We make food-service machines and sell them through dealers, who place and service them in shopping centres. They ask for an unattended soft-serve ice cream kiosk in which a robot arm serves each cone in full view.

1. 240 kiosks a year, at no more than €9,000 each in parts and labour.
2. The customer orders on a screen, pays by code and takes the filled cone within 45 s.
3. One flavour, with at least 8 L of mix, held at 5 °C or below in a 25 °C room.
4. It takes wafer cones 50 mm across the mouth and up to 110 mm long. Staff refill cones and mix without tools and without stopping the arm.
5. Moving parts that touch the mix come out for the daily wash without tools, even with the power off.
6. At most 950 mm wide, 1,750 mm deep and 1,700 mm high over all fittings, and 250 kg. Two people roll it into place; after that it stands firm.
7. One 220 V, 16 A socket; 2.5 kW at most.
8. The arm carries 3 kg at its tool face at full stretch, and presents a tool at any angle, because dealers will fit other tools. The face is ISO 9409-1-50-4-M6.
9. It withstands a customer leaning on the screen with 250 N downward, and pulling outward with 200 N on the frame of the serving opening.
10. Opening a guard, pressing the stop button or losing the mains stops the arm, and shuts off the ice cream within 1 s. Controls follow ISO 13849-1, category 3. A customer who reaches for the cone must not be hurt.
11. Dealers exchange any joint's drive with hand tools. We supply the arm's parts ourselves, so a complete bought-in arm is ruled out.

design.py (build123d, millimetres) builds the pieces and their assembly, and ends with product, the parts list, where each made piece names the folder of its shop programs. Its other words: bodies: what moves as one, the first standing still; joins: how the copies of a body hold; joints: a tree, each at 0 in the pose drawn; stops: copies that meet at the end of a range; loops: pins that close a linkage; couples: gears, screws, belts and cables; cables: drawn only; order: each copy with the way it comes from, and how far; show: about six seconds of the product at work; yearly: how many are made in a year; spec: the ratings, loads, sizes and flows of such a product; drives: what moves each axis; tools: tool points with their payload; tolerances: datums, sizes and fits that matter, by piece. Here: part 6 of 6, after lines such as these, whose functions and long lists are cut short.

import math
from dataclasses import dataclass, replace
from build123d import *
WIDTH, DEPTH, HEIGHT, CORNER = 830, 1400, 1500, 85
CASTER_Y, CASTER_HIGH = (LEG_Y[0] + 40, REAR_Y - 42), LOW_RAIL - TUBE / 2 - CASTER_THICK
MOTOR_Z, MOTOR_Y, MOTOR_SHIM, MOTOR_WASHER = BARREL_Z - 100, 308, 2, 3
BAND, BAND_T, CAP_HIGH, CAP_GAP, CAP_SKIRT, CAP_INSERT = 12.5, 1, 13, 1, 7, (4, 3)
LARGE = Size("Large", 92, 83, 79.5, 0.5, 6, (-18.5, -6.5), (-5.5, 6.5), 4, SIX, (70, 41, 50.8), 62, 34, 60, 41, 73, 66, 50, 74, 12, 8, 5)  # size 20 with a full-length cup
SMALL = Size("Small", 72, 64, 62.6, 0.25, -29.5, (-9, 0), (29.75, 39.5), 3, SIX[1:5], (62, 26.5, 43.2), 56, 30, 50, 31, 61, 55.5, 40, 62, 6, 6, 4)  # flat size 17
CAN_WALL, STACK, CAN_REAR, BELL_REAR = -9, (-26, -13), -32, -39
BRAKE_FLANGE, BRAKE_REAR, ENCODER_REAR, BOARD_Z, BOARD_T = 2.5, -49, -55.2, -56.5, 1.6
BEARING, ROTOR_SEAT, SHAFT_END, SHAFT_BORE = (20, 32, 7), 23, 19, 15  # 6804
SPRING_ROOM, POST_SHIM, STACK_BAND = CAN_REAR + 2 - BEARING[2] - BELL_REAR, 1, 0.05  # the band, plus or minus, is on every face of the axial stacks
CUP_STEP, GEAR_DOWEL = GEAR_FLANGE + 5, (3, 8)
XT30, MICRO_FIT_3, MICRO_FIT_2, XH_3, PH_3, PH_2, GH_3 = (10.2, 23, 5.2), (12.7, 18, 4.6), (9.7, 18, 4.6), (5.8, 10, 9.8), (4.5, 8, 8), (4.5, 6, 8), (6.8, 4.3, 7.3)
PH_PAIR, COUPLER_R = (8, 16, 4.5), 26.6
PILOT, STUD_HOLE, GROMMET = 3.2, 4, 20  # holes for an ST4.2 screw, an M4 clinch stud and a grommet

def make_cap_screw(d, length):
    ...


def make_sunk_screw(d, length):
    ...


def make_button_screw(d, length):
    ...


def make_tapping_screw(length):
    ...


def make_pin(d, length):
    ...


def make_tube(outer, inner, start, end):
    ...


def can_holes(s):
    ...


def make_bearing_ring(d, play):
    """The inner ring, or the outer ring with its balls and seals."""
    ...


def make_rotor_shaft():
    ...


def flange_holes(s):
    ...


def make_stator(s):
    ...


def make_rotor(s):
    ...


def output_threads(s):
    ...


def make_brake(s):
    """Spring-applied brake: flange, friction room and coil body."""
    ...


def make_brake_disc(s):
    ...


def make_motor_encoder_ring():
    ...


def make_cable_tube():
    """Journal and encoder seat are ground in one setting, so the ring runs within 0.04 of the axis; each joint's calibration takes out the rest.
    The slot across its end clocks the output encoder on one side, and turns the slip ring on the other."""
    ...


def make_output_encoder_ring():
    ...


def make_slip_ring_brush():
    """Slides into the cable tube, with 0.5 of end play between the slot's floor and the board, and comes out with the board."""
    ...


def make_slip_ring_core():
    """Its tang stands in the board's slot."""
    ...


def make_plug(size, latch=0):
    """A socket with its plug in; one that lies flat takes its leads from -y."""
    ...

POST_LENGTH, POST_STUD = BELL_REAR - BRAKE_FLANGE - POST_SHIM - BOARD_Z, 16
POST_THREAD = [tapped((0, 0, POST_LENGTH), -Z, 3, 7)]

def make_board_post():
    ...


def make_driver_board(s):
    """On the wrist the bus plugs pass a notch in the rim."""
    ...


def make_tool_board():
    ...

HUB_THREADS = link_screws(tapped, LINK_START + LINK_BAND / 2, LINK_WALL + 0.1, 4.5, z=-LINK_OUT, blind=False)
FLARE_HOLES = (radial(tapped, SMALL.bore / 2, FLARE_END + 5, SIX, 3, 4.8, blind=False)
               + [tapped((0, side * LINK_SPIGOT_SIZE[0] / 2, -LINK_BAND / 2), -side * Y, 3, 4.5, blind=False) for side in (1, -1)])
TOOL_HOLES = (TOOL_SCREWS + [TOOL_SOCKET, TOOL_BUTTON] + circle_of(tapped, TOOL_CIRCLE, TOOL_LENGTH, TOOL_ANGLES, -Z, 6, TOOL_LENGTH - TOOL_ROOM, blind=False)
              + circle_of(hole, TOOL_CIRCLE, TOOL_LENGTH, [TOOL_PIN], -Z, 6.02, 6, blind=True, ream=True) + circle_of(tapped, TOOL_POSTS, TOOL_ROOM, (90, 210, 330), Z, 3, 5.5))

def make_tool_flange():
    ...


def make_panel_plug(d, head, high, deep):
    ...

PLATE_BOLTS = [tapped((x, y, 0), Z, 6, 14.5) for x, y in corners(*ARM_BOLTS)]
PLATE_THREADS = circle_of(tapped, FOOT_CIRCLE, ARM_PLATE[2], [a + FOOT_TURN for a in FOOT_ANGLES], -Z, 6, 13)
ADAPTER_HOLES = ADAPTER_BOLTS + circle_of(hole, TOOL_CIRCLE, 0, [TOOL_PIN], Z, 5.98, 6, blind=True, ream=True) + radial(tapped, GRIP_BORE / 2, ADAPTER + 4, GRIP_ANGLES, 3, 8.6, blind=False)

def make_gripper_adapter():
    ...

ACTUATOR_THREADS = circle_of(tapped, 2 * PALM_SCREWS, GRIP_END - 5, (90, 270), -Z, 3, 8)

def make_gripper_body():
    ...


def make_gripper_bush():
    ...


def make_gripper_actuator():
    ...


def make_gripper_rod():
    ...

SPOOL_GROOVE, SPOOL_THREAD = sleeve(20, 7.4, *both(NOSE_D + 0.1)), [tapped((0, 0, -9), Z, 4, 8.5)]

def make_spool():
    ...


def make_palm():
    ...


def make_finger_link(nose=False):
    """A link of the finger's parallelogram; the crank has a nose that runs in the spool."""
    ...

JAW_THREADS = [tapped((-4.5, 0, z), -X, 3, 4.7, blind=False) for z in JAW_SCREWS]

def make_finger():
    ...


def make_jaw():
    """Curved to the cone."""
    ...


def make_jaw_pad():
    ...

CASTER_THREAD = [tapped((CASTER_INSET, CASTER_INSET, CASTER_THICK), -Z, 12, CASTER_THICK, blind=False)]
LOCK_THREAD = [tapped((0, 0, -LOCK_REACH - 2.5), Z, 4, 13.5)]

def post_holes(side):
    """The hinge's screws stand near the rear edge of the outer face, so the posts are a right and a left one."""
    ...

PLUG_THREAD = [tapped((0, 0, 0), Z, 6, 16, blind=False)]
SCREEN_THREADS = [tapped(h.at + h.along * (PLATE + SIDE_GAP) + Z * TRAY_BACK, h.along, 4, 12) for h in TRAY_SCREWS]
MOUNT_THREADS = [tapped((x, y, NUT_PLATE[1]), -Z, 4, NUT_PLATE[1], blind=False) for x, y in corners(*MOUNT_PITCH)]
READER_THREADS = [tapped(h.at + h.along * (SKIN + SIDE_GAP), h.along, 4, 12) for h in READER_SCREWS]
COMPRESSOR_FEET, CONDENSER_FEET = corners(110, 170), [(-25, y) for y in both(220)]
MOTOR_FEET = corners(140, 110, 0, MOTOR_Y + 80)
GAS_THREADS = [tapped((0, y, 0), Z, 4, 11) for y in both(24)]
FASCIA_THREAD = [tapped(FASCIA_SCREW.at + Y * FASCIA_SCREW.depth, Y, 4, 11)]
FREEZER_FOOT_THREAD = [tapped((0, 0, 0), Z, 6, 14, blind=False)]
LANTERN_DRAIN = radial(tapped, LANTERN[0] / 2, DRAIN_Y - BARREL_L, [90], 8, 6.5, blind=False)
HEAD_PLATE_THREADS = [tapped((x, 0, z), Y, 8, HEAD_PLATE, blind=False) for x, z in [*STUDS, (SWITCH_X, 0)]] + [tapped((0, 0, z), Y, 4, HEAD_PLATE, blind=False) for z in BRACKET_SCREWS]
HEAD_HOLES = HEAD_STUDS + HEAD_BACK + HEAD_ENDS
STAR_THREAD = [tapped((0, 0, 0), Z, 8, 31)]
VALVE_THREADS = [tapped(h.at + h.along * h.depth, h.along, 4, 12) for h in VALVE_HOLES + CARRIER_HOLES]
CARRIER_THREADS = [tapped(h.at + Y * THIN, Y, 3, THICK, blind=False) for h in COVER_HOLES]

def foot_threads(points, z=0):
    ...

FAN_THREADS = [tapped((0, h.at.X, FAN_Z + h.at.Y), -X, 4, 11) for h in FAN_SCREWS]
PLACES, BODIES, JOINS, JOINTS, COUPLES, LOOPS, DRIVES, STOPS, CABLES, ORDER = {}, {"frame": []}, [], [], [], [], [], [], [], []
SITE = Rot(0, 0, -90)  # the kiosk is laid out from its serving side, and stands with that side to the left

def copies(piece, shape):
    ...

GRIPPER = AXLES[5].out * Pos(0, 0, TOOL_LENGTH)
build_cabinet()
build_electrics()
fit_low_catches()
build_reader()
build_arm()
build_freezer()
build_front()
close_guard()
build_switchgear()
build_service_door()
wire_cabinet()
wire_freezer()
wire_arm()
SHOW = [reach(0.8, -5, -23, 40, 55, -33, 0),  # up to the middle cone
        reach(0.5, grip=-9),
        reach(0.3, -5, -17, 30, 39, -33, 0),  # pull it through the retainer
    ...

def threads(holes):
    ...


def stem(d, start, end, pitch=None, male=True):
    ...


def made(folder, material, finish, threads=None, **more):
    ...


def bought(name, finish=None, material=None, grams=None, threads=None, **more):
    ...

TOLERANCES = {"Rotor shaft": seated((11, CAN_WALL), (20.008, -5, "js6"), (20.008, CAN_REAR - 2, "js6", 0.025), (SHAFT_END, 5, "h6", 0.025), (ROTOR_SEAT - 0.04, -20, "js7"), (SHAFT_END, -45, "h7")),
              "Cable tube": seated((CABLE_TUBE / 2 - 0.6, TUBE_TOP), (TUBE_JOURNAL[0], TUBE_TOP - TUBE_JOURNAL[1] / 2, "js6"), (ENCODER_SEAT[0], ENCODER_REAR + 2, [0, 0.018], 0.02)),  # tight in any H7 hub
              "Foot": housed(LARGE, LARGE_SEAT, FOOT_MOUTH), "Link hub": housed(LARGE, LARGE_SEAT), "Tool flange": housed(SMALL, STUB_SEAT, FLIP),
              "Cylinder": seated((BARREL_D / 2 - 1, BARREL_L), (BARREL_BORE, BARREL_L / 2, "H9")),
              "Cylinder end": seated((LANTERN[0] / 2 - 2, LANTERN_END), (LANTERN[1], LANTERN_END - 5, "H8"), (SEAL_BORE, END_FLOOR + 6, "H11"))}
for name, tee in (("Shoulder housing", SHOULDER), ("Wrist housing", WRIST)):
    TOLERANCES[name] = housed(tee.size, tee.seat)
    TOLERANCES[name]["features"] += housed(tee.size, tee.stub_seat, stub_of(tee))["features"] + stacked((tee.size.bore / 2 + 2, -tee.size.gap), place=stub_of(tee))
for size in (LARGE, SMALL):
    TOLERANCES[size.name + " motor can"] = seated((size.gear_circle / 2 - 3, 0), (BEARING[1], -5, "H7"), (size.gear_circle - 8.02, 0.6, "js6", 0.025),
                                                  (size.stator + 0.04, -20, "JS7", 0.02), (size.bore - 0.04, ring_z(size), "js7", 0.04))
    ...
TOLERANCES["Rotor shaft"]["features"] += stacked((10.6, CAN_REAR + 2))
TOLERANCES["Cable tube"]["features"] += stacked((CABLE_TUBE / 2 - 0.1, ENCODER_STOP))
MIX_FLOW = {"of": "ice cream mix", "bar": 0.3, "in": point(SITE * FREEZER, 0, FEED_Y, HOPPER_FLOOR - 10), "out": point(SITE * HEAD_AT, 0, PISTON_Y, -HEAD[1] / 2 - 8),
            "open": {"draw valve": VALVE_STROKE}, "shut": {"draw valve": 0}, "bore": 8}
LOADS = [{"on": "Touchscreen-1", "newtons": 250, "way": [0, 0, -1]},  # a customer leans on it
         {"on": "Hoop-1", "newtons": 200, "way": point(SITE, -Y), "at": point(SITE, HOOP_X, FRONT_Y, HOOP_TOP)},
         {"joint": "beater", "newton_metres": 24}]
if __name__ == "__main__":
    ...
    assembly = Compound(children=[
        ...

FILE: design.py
        *copies("Small stator", make_stator(SMALL)),  # Small stator
        *copies("Small rotor", make_rotor(SMALL)),  # Small rotor
        *copies("Small brake", make_brake(SMALL)),  # Small brake
        *copies("Small brake disc", make_brake_disc(SMALL)),  # Small brake disc
        *copies("Small driver board", make_driver_board(SMALL)),  # Small driver board
        *copies("Large lip seal", make_tube(76.04, 69.96, 0, 3)),  # Large lip seal
        *copies("Small lip seal", make_tube(64.04, 57.96, 0, 2.5)),  # Small lip seal
        *copies("Rotor shaft", make_rotor_shaft()),  # Rotor shaft
        *copies("Cable tube", make_cable_tube()),  # Cable tube
        *copies("Bearing outer ring", make_bearing_ring(BEARING[1], 0.03)),  # Bearing outer ring
        *copies("Bearing inner ring", make_bearing_ring(BEARING[0], 0)),  # Bearing inner ring
        *copies("Wave spring", make_tube(31.6, 27, 0, SPRING_ROOM)),  # Wave spring
        *copies("Lead sleeve", make_tube(3.94, 3.3, BELL_REAR - BRAKE_FLANGE, CAN_REAR + 2)),  # Lead sleeve
        *copies("Board post", make_board_post()),  # Board post
        *copies("Post shim", make_tube(6, 3.1, 0, POST_SHIM)),  # Post shim
        *copies("Motor encoder ring", make_motor_encoder_ring()),  # Motor encoder ring
        *copies("Output encoder ring", make_output_encoder_ring()),  # Output encoder ring
        *copies("Slip ring brush", make_slip_ring_brush()),  # Slip ring brush
        *copies("Slip ring core", make_slip_ring_core()),  # Slip ring core
        *copies("Large bus plug", make_plug(XT30)),  # Large bus plug
        *copies("Bus coupler", make_plug(XT30)),  # Bus coupler
        *copies("CAN coupler", make_plug(PH_PAIR)),  # CAN coupler
        *copies("Small bus plug", make_plug(MICRO_FIT_2, 3)),  # Small bus plug
        *copies("Large motor plug", make_plug(MICRO_FIT_3, 3)),  # Large motor plug
        *copies("Small motor plug", make_plug(XH_3)),  # Small motor plug
        *copies("CAN plug", make_plug(PH_3)),  # CAN plug
        *copies("Small CAN plug", make_plug(GH_3)),  # Small CAN plug
        *copies("Brake plug", make_plug(PH_2)),  # Brake plug
        *copies("Tool flange", make_tool_flange()),  # Tool flange
        *copies("Tool board", make_tool_board()),  # Tool board
        *copies("Board spacer", make_tube(6, 3.2, 0, 2)),  # Board spacer
        *copies("Tool socket", make_panel_plug(8, 10, 9, 7)),  # Tool socket
        *copies("Teach button", make_panel_plug(8, 12, 1.5, 8)),  # Teach button
        *copies("Tool dowel", make_pin(6, 10)),  # Tool dowel
        *copies("Gripper adapter", make_gripper_adapter()),  # Gripper adapter
        *copies("Gripper body", make_gripper_body()),  # Gripper body
        *copies("Gripper bush", make_gripper_bush()),  # Gripper bush
        *copies("Gripper actuator", make_gripper_actuator()),  # Gripper actuator
        *copies("Gripper rod", make_gripper_rod()),  # Gripper rod
        *copies("Palm", make_palm()),  # Palm
        *copies("Spool", make_spool()),  # Spool
        *copies("Finger crank", make_finger_link(nose=True)),  # Finger crank
        *copies("Finger link", make_finger_link()),  # Finger link
        *copies("Finger", make_finger()),  # Finger
        *copies("Jaw", make_jaw()),  # Jaw
        *copies("Jaw pad", make_jaw_pad()),  # Jaw pad
        *copies("Link pin", make_pin(3, 16)),  # Link pin
        *copies("Frame screw", make_cap_screw(6, 16)),  # Frame screw
        *copies("Foot screw", make_cap_screw(6, 25)),  # Foot screw
        *copies("Adapter screw", make_cap_screw(6, 12)),  # Adapter screw
        *copies("Output screw", make_cap_screw(4, 12)),  # Output screw
        *copies("Large output screw", make_cap_screw(5, 12)),  # Large output screw
        *copies("Reducer screw", make_cap_screw(3, 25)),  # Reducer screw
        *copies("Reducer dowel", make_pin(*GEAR_DOWEL)),  # Reducer dowel
        *copies("Palm screw", make_cap_screw(3, 16)),  # Palm screw
        *copies("Board screw", make_button_screw(3, 8)),  # Board screw
        *copies("Cover screw", make_button_screw(3, 6)),  # Cover screw
        *copies("Jaw screw", make_button_screw(3, 10)),  # Jaw screw
        *copies("Large seam screw", make_sunk_screw(4, 8)),  # Large seam screw
        *copies("Small seam screw", make_sunk_screw(3, 8)),  # Small seam screw
        *copies("Short seam screw", make_sunk_screw(3, 6)),  # Short seam screw
        *copies("Panel screw", make_button_screw(4, 12)),  # Panel screw
        *copies("Screen screw", make_button_screw(4, 12)),  # Screen screw
        *copies("Hinge screw", make_button_screw(4, 12)),  # Hinge screw
        *copies("Sheet screw", make_tapping_screw(9.5)),  # Sheet screw
        *copies("Photocell screw", make_tapping_screw(16)),  # Photocell screw
        *copies("Neck screw", make_button_screw(4, 16)),  # Neck screw
    ])

product = {
    "name": "Soft-serve ice cream kiosk with a six-axis collaborative robot arm and gripper",
    "yearly": 240,
    "pieces": {
        "Side rail": made("side_rail", "mild steel S235", "white paint"),
        "Post rail": made("post_rail", "mild steel S235", "white paint"),
        "Cross rail": made("cross_rail", "mild steel S235", "white paint"),
        "Freezer rail": made("freezer_rail", "mild steel S235", "white paint"),
        "Front rail": made("front_rail", "mild steel S235", "white paint"),
        "Hoop rail": made("hoop_rail", "mild steel S235", "white paint"),
        "Nose rail": made("nose_rail", "mild steel S235", "white paint"),
        "Arm bearer": made("arm_bearer", "mild steel S235", "white paint"),
        "Leg": made("leg", "mild steel S235", "white paint"),
        "Upright": made("upright", "mild steel S235", "white paint"),
        "Caster plate": made("caster_plate", "mild steel S235", "white paint", threads(CASTER_THREAD)),
        "Caster": bought("levelling caster 60 with M12 stem, 250 kg", "light grey plastic", "aluminium A380", 620, [stem(12, CASTER_HIGH, CASTER_HIGH + 15)]),
        "Floor pan": made("floor_pan", "steel DC01", "white paint"),
        "Electrical plate": made("electrical_plate", "galvanised steel DX51D", "zinc steel"),
        "Deck": made("deck", "steel DC01", "white paint"),
        "Front skin": made("front_skin", "steel DC01", "white paint"),
        "Rear skin": made("rear_skin", "steel DC01", "white paint"),
        "Rear hatch": made("rear_hatch", "steel DC01", "white paint"),
        "Right skin": made("right_skin", "steel DC01", "white paint"),
        "Left skin": made("left_skin", "steel DC01", "white paint"),
        "Service door": made("service_door", "steel DC01", "white paint"),
        "Door hinge": bought("continuous steel hinge 40 x 420, weld-on", "white paint", "steel DC01", 70),
        "Door hinge leaf": bought("continuous steel hinge 40 x 420, weld-on", "white paint", "steel DC01", 70),
        "Lock body": bought("quarter-turn cam lock M19 x 32 with detent", "chrome", "zinc", 35, [stem(19, 0, -28, 1)]),
        "Lock plug": bought("quarter-turn cam lock M19 x 32 with detent", "chrome", "zinc", 25, threads(LOCK_THREAD)),
        "Lock nut": bought("lock nut M19 x 1", "zinc steel", "mild steel S235", 5, [stem(19, 4, 0, 1, False)]),
        "Lock tongue": made("lock_tongue", "mild steel S235", "zinc steel"),
        "Lock washer": bought("large washer M4, ISO 7093", "zinc steel", "mild steel S235", 1),
        "Deck gland": bought("cable gland M20 x 1.5, IP68, with face seal and multi-hole insert", "light grey plastic", "PA6", 9, [stem(GROMMET, 0, -9, 1.5)]),
        "Gland nut": bought("lock nut M20 x 1.5", "light grey plastic", "PA6", 2, [stem(GROMMET, 5, 0, 1.5, False)]),
        "Box grommet": bought("rubber grommet 20 x 1.2", "black rubber", "rubber EPDM", 1.5),
        "Mount bush": bought("flanged cable bush 16 x 12 x 13", "black plastic", "PA6", 1.5),
        "Tray grommet": bought("rubber grommet 20 x 3", "black rubber", "rubber EPDM", 2),
        "Front grommet": bought("rubber grommet 8 x 1.2", "black rubber", "rubber EPDM", 0.5),
        "Blanking plug": bought("blind rubber grommet 8 x 1.2", "grey rubber", "rubber EPDM", 0.5),
        "Base grommet": bought("rubber grommet 20 x 2.7", "black rubber", "rubber EPDM", 2),
        "Bulkhead grommet": bought("rubber grommet 12 x 2", "black rubber", "rubber EPDM", 1),
        "Shelf grommet": bought("rubber grommet 20 x 2", "black rubber", "rubber EPDM", 2),
        "Clinch stud": bought("STUD M4x10", "stainless steel", "stainless steel 420"),
        "Stud nut": bought("ISO10511 M4"),
        "Earth tab": bought("weld-on earth tab 6.3", "steel", "steel DC01", 1),

        "Top-hat rail": bought("top-hat rail 35 x 7.5, EN 60715", "zinc steel", "steel DC01", 150),
        "Breaker": bought("residual-current circuit breaker with overcurrent trip (RCBO) 230 V C 16 A 30 mA, rail mount", "white plastic", "PC-ABS V0", 210),
        "Contactor": bought("contactor 48 V DC 25 A with mirror contact, 24 V coil with diode, rail mount", "dark grey plastic", "PC-ABS V0", 380),
        "Second contactor": bought("contactor 48 V DC 25 A with mirror contact, 24 V coil with diode, rail mount", "dark grey plastic", "PC-ABS V0", 380),
        "Inrush limiter": bought("DC inrush limiter 48 V 25 A, 10 ohm precharge with timed bypass, rail mount", "dark grey plastic", "PC-ABS V0", 120),
        "Valve buffer": bought("capacitor back-up module 24 V 3 A, 200 J, with decoupled output and ready contact, rail mount", "light grey plastic", "PC-ABS V0", 300),
        "Safety relay": bought("two-channel safety relay 24 V with monitored reset, feedback loop and status output, rail mount", "yellow plastic", "PC-ABS V0", 180),
        "Arm breaker": bought("circuit breaker 60 V DC C 13 A, rail mount", "white plastic", "PC-ABS V0", 110),
        "Guard relay": bought("two-channel safety relay 24 V with monitored reset, feedback loop and status output, rail mount", "yellow plastic", "PC-ABS V0", 180),
        "Freezer contactor": bought("contactor 230 V 25 A, two poles and a mirror contact, 24 V coil with diode, rail mount", "white plastic", "PC-ABS V0", 200),
        "Supply 24 V": bought("power supply 230 V to 24 V 120 W, rail mount", "aluminium", "PC-ABS V0", 600),
        "Relay module": bought("four-channel changeover relay module 24 V 5 A, rail mount", "green plastic", "PC-ABS V0", 150),
        "Router": bought("4G router with Ethernet switch 24 V 5 W, rail mount", "black plastic", "PC-ABS V0", 220),
        "Earth lug": bought("ring terminal M4 for 2.5 mm2 earth wire", "brass", "copper", 2),
        "Earth bar": bought("earth terminal bar, five ways for 1.5 to 6 mm2", "brass", "brass CW617N", 60),
        "Box base": made("box_base", "steel DC01", "dark grey paint"),
        "Box cover": made("box_cover", "steel DC01", "dark grey paint"),
        "Supply 48 V": bought("enclosed power supply 230 V to 48 V 600 W, twice that for 5 s, with fan and braking clamp", "aluminium", "aluminium 5052-H32", 1300),
        "Motion controller": bought("fanless industrial computer 24 V 15 W with CAN, RS485, Ethernet and I/O", "black paint", "aluminium 6063-T6", 700),
        "Mains inlet": bought("mains inlet IEC C20 250 V 16 A", "black plastic", "PA6 V0", 22),
        "Stop button": bought("emergency stop button 22 mm, latching, two contacts 24 V", "red plastic", "PA6", 60, [stem(22, 0, -14, 1)]),
        "Reset button": bought("push button 22 mm, momentary, two contacts 24 V", "blue plastic", "PA6", 40, [stem(22, 0, -14, 1)]),
        "Release button": bought("push button 22 mm, momentary, sealed, two contacts 60 V DC", "yellow plastic", "PA6", 40, [stem(22, 0, -14, 1)]),
        "Release battery": bought("self-adhesive battery case with six 9 V blocks in series", "black plastic", "ABS", 310),
        "Stop button nut": bought("lock nut M22 x 1", "black plastic", "PA6", 3, [stem(22, 5, 0, 1, False)]),
        "Guard front": made("guard_front", "acrylic", "clear"),
        "Guard roof": made("guard_roof", "acrylic", "clear"),
        "Rear pane": made("rear_pane", "acrylic", "clear"),
        "Guard door": made("guard_door", "acrylic", "clear"),
        "Door rib": made("door_rib", "acrylic", "clear"),
        "Guard post": made("guard_post", "aluminium 6063-T6", "white paint", threads(post_holes(1))),
        "Left guard post": made("left_guard_post", "aluminium 6063-T6", "white paint", threads(post_holes(-1))),
        "Guard tape": bought("double-sided foam tape 30 x 1", "white rubber", "foam", 2),
        "Post seal": made("post_seal", "rubber EPDM", "black rubber"),
        "Rib seal": made("rib_seal", "rubber EPDM", "light grey rubber"),
        "Pane sill": made("pane_sill", "aluminium 6063-T6", "aluminium"),
        "Guard hinge": bought("continuous clear acrylic hinge 40 x 700, one leaf drilled", "clear", "acrylic", 46),
        "Guard hinge leaf": bought("continuous clear acrylic hinge 40 x 700, one leaf drilled", "clear", "acrylic", 43),
        "Door catch": bought("self-adhesive magnetic door catch 40 N with two-channel reed safety switch 24 V", "white plastic", "ABS", 35),
        "Lower catch": bought("screw-on magnetic door catch 40 N with two-channel reed safety switch 24 V", "white plastic", "ABS", 45),
        "Door striker": bought("self-adhesive striker plate for a magnetic catch", "white paint", "steel DC01", 6),
        "Catch bracket": made("catch_bracket", "steel DC01", "white paint"),
        "Door knob": bought("clear acrylic knob 30 x 22, for cementing", "clear", "acrylic", 8),
        "Hoop": made("hoop", "mild steel S235", "#f0eee2 paint"),
        "Hoop plug": made("hoop_plug", "mild steel S235", "#f0eee2 paint", threads(PLUG_THREAD)),
        "Screen plate": made("screen_plate", "mild steel S235", "white paint"),
        "Screen nut plate": made("screen_nut_plate", "mild steel S235", "white paint", threads(MOUNT_THREADS)),
        "Screen arm": made("screen_arm", "mild steel S235", "white paint"),
        "Screen tray": made("screen_tray", "mild steel S235", "white paint"),
        "Touchscreen": bought("touchscreen panel computer 12 inch, 24 V 20 W", "black plastic", "aluminium A380", 1500, threads(SCREEN_THREADS)),
        "Screen glass": bought("touchscreen panel computer 12 inch, 24 V 20 W", "#2e3833 plastic", "glass", 120),
        "Code reader": bought("payment code reader 24 V 2 W", "white plastic", "ABS", 230, threads(READER_THREADS)),
        "Reader bezel": bought("payment code reader 24 V 2 W", "black plastic", "ABS", 40),
        "Reader window": bought("payment code reader 24 V 2 W", "#b9bdbc plastic", "glass", 25),
        "Reader stand": made("reader_stand", "steel DC01", "#b4b8c4 paint"),
        "Side washer": bought("self-adhesive rubber washer 4.3 x 12 x 1.5", "black rubber", "rubber EPDM", 0.2),
        "Cone shelf": made("cone_shelf", "stainless steel 304", "stainless steel"),
        "Cone guide": made("cone_guide", "stainless steel 304", "stainless steel"),
        "Cone retainer": made("cone_retainer", "silicone", "white rubber"),
        "Cone clamp": made("cone_clamp", "acrylic", "clear"),
        "Cone tube": made("cone_tube", "acrylic", "clear"),
        "Cone lid": made("cone_lid", "acrylic", "clear"),
        "Cone lid guide": made("cone_lid_guide", "acrylic", "clear"),
        "Photocell plate": made("photocell_plate", "stainless steel 304", "stainless steel"),
        "Cone photocell": bought("diffuse photoelectric sensor 24 V", "black plastic", "ABS", 15),
        "Freezer base": made("freezer_base", "stainless steel 304", "stainless steel"),
        "Bulkhead": made("bulkhead", "stainless steel 304", "stainless steel"),
        "Rear wall": made("rear_wall", "stainless steel 304", "stainless steel"),
        "Motor shelf": made("motor_shelf", "stainless steel 304", "stainless steel"),
        "Freezer side": made("freezer_side", "stainless steel 304", "stainless steel"),
        "Freezer top": made("freezer_top", "stainless steel 304", "stainless steel"),
        "Hopper trough": made("hopper_trough", "stainless steel 304", "stainless steel"),
        "Hopper lid": made("hopper_lid", "stainless steel 304", "stainless steel"),
        "Lid guide": made("lid_guide", "stainless steel 304", "stainless steel"),
        "Lid knob": bought("stainless weld-on knob 40 x 22", "stainless steel", "stainless steel 304", 75),
        "Cylinder": made("cylinder", "stainless steel 304", "stainless steel"),
        "Drip grid": made("drip_grid", "stainless steel 304", "stainless steel"),
        "Valve bracket": made("valve_bracket", "stainless steel 304", "stainless steel"),
        "Beater shaft": made("beater_shaft", "stainless steel 304", "stainless steel"),
        "Beater rod": made("beater_rod", "stainless steel 304", "stainless steel"),
        "Freezer foot": made("freezer_foot", "stainless steel 304", "stainless steel", threads(FREEZER_FOOT_THREAD)),
        "Head plate": made("head_plate", "stainless steel 304", "stainless steel", threads(HEAD_PLATE_THREADS)),
        "Cylinder end": made("cylinder_end", "stainless steel 304", "stainless steel", threads(LANTERN_DRAIN)),
        "Evaporator coil": made("evaporator_coil", "copper", "copper"),
        "Feed pipe": made("feed_pipe", "stainless steel 304", "stainless steel"),
        "Feed tube": made("feed_tube", "acetal (POM)", "white plastic"),
        "Insulating shell": bought("half shell of polyurethane pipe insulation, 125 x 20", "#e6d9a8 plastic", "foam", 30),
        "Cylinder foam": made("cylinder_foam", "foam", "black rubber"),
        "Lantern foam": made("lantern_foam", "foam", "black rubber"),
        "Pipe foam": bought("half shell of foam pipe insulation, 22 x 9", "black rubber", "foam", 1),
        "Floor foam": made("floor_foam", "foam", "black rubber"),
        "Side foam": made("side_foam", "foam", "black rubber"),
        "End foam": made("end_foam", "foam", "black rubber"),
        "Hopper cooler": made("hopper_cooler", "copper", "copper"),
        "Level probe": bought("conductive mix level probe 24 V with temperature sensor, in an insulating gland", "stainless steel", "PBT-GF30", 15),
        "Gear motor": bought("gear motor 230 V 550 W 200 rpm with centring spigot and thermal cut-out", "#3c5a80 paint", "aluminium A380", 9500, threads(foot_threads(MOTOR_FEET, MOTOR_Z))),
        "Gear motor output": bought("gear motor 230 V 550 W 200 rpm with centring spigot and thermal cut-out", "steel", "steel C45", 300),
        "Motor shim": bought("laminated peel shim 24 x 6.6 x 4", "stainless steel", "stainless steel 304", 6),
        "Motor washer": bought("thick washer M6, DIN 7349", "stainless steel", "stainless steel 304", 5),
        "Drain nipple": bought("stainless hose nipple M8 for an 8 mm hose, with its clip", "stainless steel", "stainless steel 304", 7, [stem(8, 0, 5)]),
        "Leak pan": bought("stainless pan 176 x 108 x 20", "stainless steel", "stainless steel 304", 150),
        "Compressor": bought("hermetic compressor 230 V 900 W with overload protector, on rubber mounts", "black paint", "steel DC01", 13000, threads(foot_threads(COMPRESSOR_FEET))),
        "Condenser": bought("finned air-cooled condenser 2 kW", "dark grey paint", "aluminium 1050-H14", 2600, threads(foot_threads(CONDENSER_FEET) + FAN_THREADS)),
        "Filter drier": bought("filter drier with two outlets", "copper", "copper", 60),
        "Solenoid valve": bought("refrigerant solenoid valve 230 V 8 W, normally shut", "black plastic", "brass CW617N", 220, threads(GAS_THREADS)),
        "Pressure regulator": bought("evaporator pressure regulator, set to -3 C", "brass", "brass CW617N", 350, threads(GAS_THREADS)),
        "Accumulator": bought("suction line accumulator 0.5 L with oil return", "black paint", "steel DC01", 550, threads(GAS_THREADS)),
        "Pressure switch": bought("high and low refrigerant pressure switch 230 V 16 A", "light grey plastic", "PC-ABS V0", 300, threads(GAS_THREADS)),
        "Fan frame": bought("external-rotor fan motor 230 V 45 W with 250 mm impeller, wall ring and guard", "black paint", "steel DC01", 1300),
        "Fan impeller": bought("external-rotor fan motor 230 V 45 W with 250 mm impeller, wall ring and guard", "black plastic", "PA6-GF30", 350),
        "Freezer front": made("freezer_front", "steel DC01", "white paint"),
        "Valve cover": made("valve_cover", "steel DC01", "white paint"),
        "Cover front": made("cover_front", "steel DC01", "white paint"),
        "Cover carrier": made("cover_carrier", "stainless steel 304", "stainless steel", threads(CARRIER_THREADS)),
        "Niche": made("niche", "ABS", "#d9dcde plastic"),
        "Keypad fascia": made("keypad_fascia", "acrylic", "black plastic"),
        "Drip tray": made("drip_tray", "ABS", "black plastic"),
        "Freezer controller": bought("freezer controller 230 V 16 A with display, keypad, five relay outputs and RS485", "#55635f plastic", "PC-ABS V0", 320, threads(FASCIA_THREAD)),
        "Spout photocell": bought("diffuse photoelectric sensor 18 mm 24 V", "black plastic", "ABS", 20),
        "Beater ring": made("beater_ring", "stainless steel 304", "stainless steel"),
        "Beater pin": bought("ISO2338 5x14", "stainless steel", "stainless steel 304"),
        "Guide pin": bought("ISO2338 5x20", "stainless steel", "stainless steel 304"),
        "Scraper": made("scraper", "acetal (POM)", "white plastic"),
        "Scraper cushion": bought("silicone sleeve 9 x 5 x 5, 40 Shore A, food grade", "white rubber", "silicone", 0.3),
        "End pusher": made("end_pusher", "acetal (POM)", "white plastic"),
        "Beater seal": bought("bell-mouthed beater shaft face seal 20 x 38 x 13, food grade", "white rubber", "silicone", 6),
        "Head": made("head", "acetal (POM)", "black plastic", threads(HEAD_HOLES)),
        "Piston": made("piston", "acetal (POM)", "white plastic"),
        "Nozzle": made("nozzle", "acetal (POM)", "white plastic"),
        "Idler": made("idler", "stainless steel 304", "stainless steel"),
        "Head O-ring": bought("ORING 95x3", "white rubber", "silicone"),
        "Piston O-ring": bought("ORING 20.5x2.5", "white rubber", "silicone"),
        "Head stud": bought("ROD M8x60", "stainless steel", "stainless steel 304"),
        "Star nut": bought("stainless star nut M8", "stainless steel", "stainless steel 304", 70, threads(STAR_THREAD)),
        "Valve actuator": bought("linear actuator 24 V 30 W, 200 N, stroke 40, with encoder and limit switches", "dark grey plastic", "aluminium A380", 650, threads(VALVE_THREADS)),
        "Valve rod": bought("linear actuator 24 V 30 W, 200 N, stroke 40, with encoder and limit switches", "stainless steel", "stainless steel 304", 60),
        "Head switch": bought("threaded reed safety switch M8 24 V, two contacts", "stainless steel", "stainless steel 304", 8, [stem(8, 0, 30)]),
        "Head magnet": bought("screw-in magnet M6 x 12 in a stainless case", "stainless steel", "stainless steel 304", 2, [stem(6, 0, -12)]),
        "Arm plate": made("arm_plate", "aluminium 6061-T6", "white paint", threads(PLATE_BOLTS + PLATE_THREADS)),
        "Foot dowel": bought("ISO2338 5x10"),
        "Foot": made("foot", "aluminium A356", "white paint"),
        "Cable bush": bought("strain relief bush for a 6 mm cable", "black rubber", "rubber EPDM", 2),
        "Shoulder housing": made("shoulder_housing", "aluminium A356", "white paint"),
        "Wrist housing": made("wrist_housing", "aluminium A356", "white paint"),
        "Link hub": made("link_hub", "aluminium A356", "white paint", threads(HUB_THREADS)),
        "Shoulder cap": made("shoulder_cap", "ABS", "white plastic"),
        "Wrist cap": made("wrist_cap", "ABS", "white plastic"),
        "Cap insert": bought("knurled heat-set insert M3 x 3", "brass", "brass C360", 0.14, [stem(3, 0, CAP_INSERT[1], male=False)]),
        "Shoulder gasket": made("shoulder_gasket", "rubber EPDM", "black rubber"),
        "Wrist gasket": made("wrist_gasket", "silicone", "white rubber"),
        "Upper arm tube": made("upper_arm_tube", "aluminium 6063-T6", "white paint"),
        "Forearm tube": made("forearm_tube", "aluminium 6063-T6", "white paint"),
        "Forearm end": made("forearm_end", "aluminium 6061-T6", "white paint", threads(FLARE_HOLES)),
        "Joint band": made("joint_band", "rubber EPDM", "#9a9c9e plastic"),
        "Link band": made("link_band", "rubber EPDM", "#9a9c9e plastic"),
        "Large motor can": made("large_motor_can", "aluminium 6061-T6", "aluminium", threads(can_holes(LARGE))),
        "Large end bell": made("large_end_bell", "aluminium 6061-T6", "aluminium"),
        "Large output flange": made("large_output_flange", "aluminium 6061-T6", "aluminium", threads(flange_holes(LARGE))),
        "Large circular spline": bought("strain wave reducer size 20, 100:1, high-torque full-length cup, 52 N m, hollow, with crossed roller output bearing", "steel", "ductile iron", 130),
        "Large output bearing": bought("strain wave reducer size 20, 100:1, high-torque full-length cup, 52 N m, hollow, with crossed roller output bearing", "steel", "bearing steel 100Cr6", 210),
        "Large wave generator": bought("strain wave reducer size 20, 100:1, high-torque full-length cup, 52 N m, hollow, with crossed roller output bearing", "steel", "bearing steel 100Cr6", 70),
        "Large flexspline": bought("strain wave reducer size 20, 100:1, high-torque full-length cup, 52 N m, hollow, with crossed roller output bearing", "steel", "alloy steel 42CrMo4", 45),
        "Large output ring": bought("strain wave reducer size 20, 100:1, high-torque full-length cup, 52 N m, hollow, with crossed roller output bearing", "steel", "bearing steel 100Cr6", 110, threads(output_threads(LARGE))),
        "Large stator": bought("frameless brushless motor 60 x 13, 48 V 240 W", "copper", "electrical steel M270-35A", 155),
        "Large rotor": bought("frameless brushless motor 60 x 13, 48 V 240 W", "blackened steel", "steel C45", 65),
        "Large brake": bought("spring-applied brake 48 V 6 W, 0.8 N m", "blackened steel", "steel C45", 130),
        "Large brake disc": bought("spring-applied brake 48 V 6 W, 0.8 N m", "steel", "steel C45", 15),
        "Large driver board": made("large_driver_board", "FR4", "green plastic"),
        "Small motor can": made("small_motor_can", "aluminium 6061-T6", "aluminium", threads(can_holes(SMALL))),
        "Small end bell": made("small_end_bell", "aluminium 6061-T6", "aluminium"),
        "Small output flange": made("small_output_flange", "aluminium 6061-T6", "aluminium", threads(flange_holes(SMALL))),
        "Small circular spline": bought("strain wave reducer size 17, 100:1, flat, 16 N m, hollow, with crossed roller output bearing", "steel", "ductile iron", 88),
        "Small output bearing": bought("strain wave reducer size 17, 100:1, flat, 16 N m, hollow, with crossed roller output bearing", "steel", "bearing steel 100Cr6", 145),
        "Small wave generator": bought("strain wave reducer size 17, 100:1, flat, 16 N m, hollow, with crossed roller output bearing", "steel", "bearing steel 100Cr6", 50),
        "Small flexspline": bought("strain wave reducer size 17, 100:1, flat, 16 N m, hollow, with crossed roller output bearing", "steel", "alloy steel 42CrMo4", 22),
        "Small output ring": bought("strain wave reducer size 17, 100:1, flat, 16 N m, hollow, with crossed roller output bearing", "steel", "bearing steel 100Cr6", 75, threads(output_threads(SMALL))),
        "Small stator": bought("frameless brushless motor 50 x 13, 48 V 80 W", "copper", "electrical steel M270-35A", 110),
        "Small rotor": bought("frameless brushless motor 50 x 13, 48 V 80 W", "blackened steel", "steel C45", 30),
        "Small brake": bought("spring-applied brake 48 V 6 W, 0.3 N m", "blackened steel", "steel C45", 80),
        "Small brake disc": bought("spring-applied brake 48 V 6 W, 0.3 N m", "steel", "steel C45", 10),
        "Small driver board": made("small_driver_board", "FR4", "green plastic"),
        "Large lip seal": bought("rotary lip seal 70 x 76 x 3", "black rubber", "rubber NBR", 3),
        "Small lip seal": bought("rotary lip seal 58 x 64 x 2.5", "black rubber", "rubber NBR", 2),
        "Rotor shaft": made("rotor_shaft", "aluminium 7075-T6", "aluminium"),
        "Cable tube": made("cable_tube", "aluminium 6061-T6", "aluminium"),
        "Bearing outer ring": bought("BEARING 6804", None, None, 12),
        "Bearing inner ring": bought("BEARING 6804", None, None, 6),
        "Wave spring": bought("bearing preload wave spring 32 mm, two nested turns of 0.45, 80 N/mm, 150 N at 2", "steel", "spring steel", 1.5),
        "Lead sleeve": bought("insulating sleeve 4 x 3.3, a bush for the motor leads", "white plastic", "PA6", 0.1),
        "Board post": bought("hexagon spacer post M3 x 14, male and female", "brass", "brass C360", 3, [stem(3, 0, -POST_STUD), *threads(POST_THREAD)]),
        "Post shim": bought("shim ring 3 x 6, picked from 0.5 to 1.5 in steps of 0.1", "steel", "steel DC01", 0.2),
        "Motor encoder ring": bought("magnetic nonius encoder ring, 32 and 31 pole pairs of 2 mm poles, bonded ferrite 0.24 T on a steel hub", "dark grey plastic", "stainless steel 430", 16),
        "Output encoder ring": bought("magnetic absolute nonius encoder ring, 32 and 31 pole pairs of 1.28 mm poles, bonded NdFeB 0.65 T on a keyed steel hub", "dark grey plastic", "stainless steel 430", 8),
        "Slip ring brush": bought("capsule slip ring 12 x 35, 48 V 16 A and CAN: 18 rings of 2 A, eight to a pole", "black plastic", "PBT-GF30", 7),
        "Slip ring core": bought("capsule slip ring 12 x 35, 48 V 16 A and CAN: 18 rings of 2 A, eight to a pole", "brass", "PBT-GF30", 5),
        "Large bus plug": bought("XT30PW right-angle socket with its plug, keyed, 15 A, 30 A peak", "yellow plastic", "PA6 V0", 3),
        "Bus coupler": bought("XT30 in-line plug pair, keyed, 15 A, 30 A peak, on an adhesive base", "yellow plastic", "PA6 V0", 3),
        "CAN coupler": bought("JST PH in-line plug pair, 3 pins, keyed, 2 A, on an adhesive base", "white plastic", "PA6 V0", 0.6),
        "Small bus plug": bought("Micro-Fit 1 x 2 right-angle socket with its plug, latched, 8.5 A", "black plastic", "PA6 V0", 1.5),
        "Large motor plug": bought("Micro-Fit 1 x 3 right-angle socket with its plug, latched, 8.5 A", "black plastic", "PA6 V0", 2),
        "Small motor plug": bought("JST XH socket with its plug, 3 pins, keyed, 3 A", "white plastic", "PA6 V0", 0.7),
        "CAN plug": bought("JST PH socket with its plug, 3 pins, keyed, 2 A", "white plastic", "PA6 V0", 0.4),
        "Small CAN plug": bought("JST GH socket with its plug, 3 pins, latched, 1 A", "white plastic", "PA6 V0", 0.3),
        "Brake plug": bought("JST PH socket with its plug, 2 pins, keyed, 2 A", "white plastic", "PA6 V0", 0.3),
        "Tool flange": made("tool_flange", "aluminium 6061-T6", "white paint", threads(TOOL_HOLES)),
        "Tool board": made("tool_board", "FR4", "green plastic"),
        "Board spacer": bought("nylon spacer 3.2 x 6 x 2", "white plastic", "PA6", 0.1),
        "Tool socket": bought("M8 socket with its plug, 24 V 2 A and RS485", "black plastic", "PA6", 5),
        "Teach button": bought("lit push button 8 mm, 24 V", "light grey plastic", "PA6", 3),
        "Tool dowel": bought("ISO2338 6x10"),
        "Gripper adapter": made("gripper_adapter", "aluminium 6061-T6", "aluminium", threads(ADAPTER_HOLES)),
        "Gripper body": made("gripper_body", "aluminium 6061-T6", "aluminium"),
        "Gripper bush": bought("strain relief bush for a 4.5 mm cable", "black rubber", "rubber EPDM", 1),
        "Gripper actuator": bought("linear servo actuator 24 V 20 W, 400 N, stroke 14, with encoder and RS485 controller", "black paint", "aluminium A380", 130, threads(ACTUATOR_THREADS)),
        "Gripper rod": bought("linear servo actuator 24 V 20 W, 400 N, stroke 14, with encoder and RS485 controller", "steel", "steel C45", 13, [stem(4, -9, -2)]),
        "Palm": made("palm", "aluminium 6061-T6", "#c0281e paint"),
        "Spool": made("spool", "brass C360", "brass", threads(SPOOL_THREAD)),
        "Finger crank": made("finger_crank", "aluminium 7075-T6", "aluminium"),
        "Finger link": made("finger_link", "aluminium 7075-T6", "aluminium"),
        "Finger": made("finger", "aluminium 6061-T6", "aluminium"),
        "Jaw": made("jaw", "aluminium 6061-T6", "aluminium", threads(JAW_THREADS)),
        "Jaw pad": made("jaw_pad", "rubber EPDM", "white rubber"),
        "Link pin": bought("ISO2338 3x16"),
        "Frame screw": bought("ISO4762 M6x16"),
        "Foot screw": bought("ISO4762 M6x25"),
        "Adapter screw": bought("ISO4762 M6x12"),
        "Output screw": bought("ISO4762 M4x12"),
        "Large output screw": bought("ISO4762 M5x12"),
        "Reducer screw": bought("ISO4762 M3x25"),
        "Reducer dowel": bought("ISO2338 3x8"),
        "Palm screw": bought("ISO4762 M3x16"),
        "Board screw": bought("ISO7380 M3x8"),
        "Cover screw": bought("ISO7380 M3x6", "stainless steel"),
        "Jaw screw": bought("ISO7380 M3x10", "blackened steel"),
        "Large seam screw": bought("ISO10642 M4x8"),
        "Small seam screw": bought("ISO10642 M3x8", "stainless steel"),
        "Short seam screw": bought("ISO10642 M3x6", "stainless steel"),
        "Panel screw": bought("ISO7380 M4x12", "stainless steel"),
        "Screen screw": bought("ISO7380 M4x12", "blackened steel"),
        "Hinge screw": bought("ISO7380 M4x12", "white paint"),
        "Sheet screw": bought("TAPPING 4.2x9.5", "stainless steel"),
        "Photocell screw": bought("TAPPING 4.2x16", "stainless steel"),
        "Neck screw": bought("ISO7380 M4x16", "stainless steel"),
    },
    "bodies": BODIES,
    "joins": JOINS,
    "joints": JOINTS,
    "stops": STOPS,
    "loops": LOOPS,
    "couples": COUPLES,
    "drives": DRIVES,
    "tools": [{"on": "Tool flange-1", "at": (SITE * GRIPPER).position, "payload_kg": 3}],
    "cables": CABLES,
    "order": ORDER,
    "show": SHOW,
    "tolerances": TOLERANCES,
    "spec": {"grams": 200000, "size": [None, None, HEIGHT], "volts": 220, "watts": 2500, "flows": [MIX_FLOW], "loads": LOADS},
}
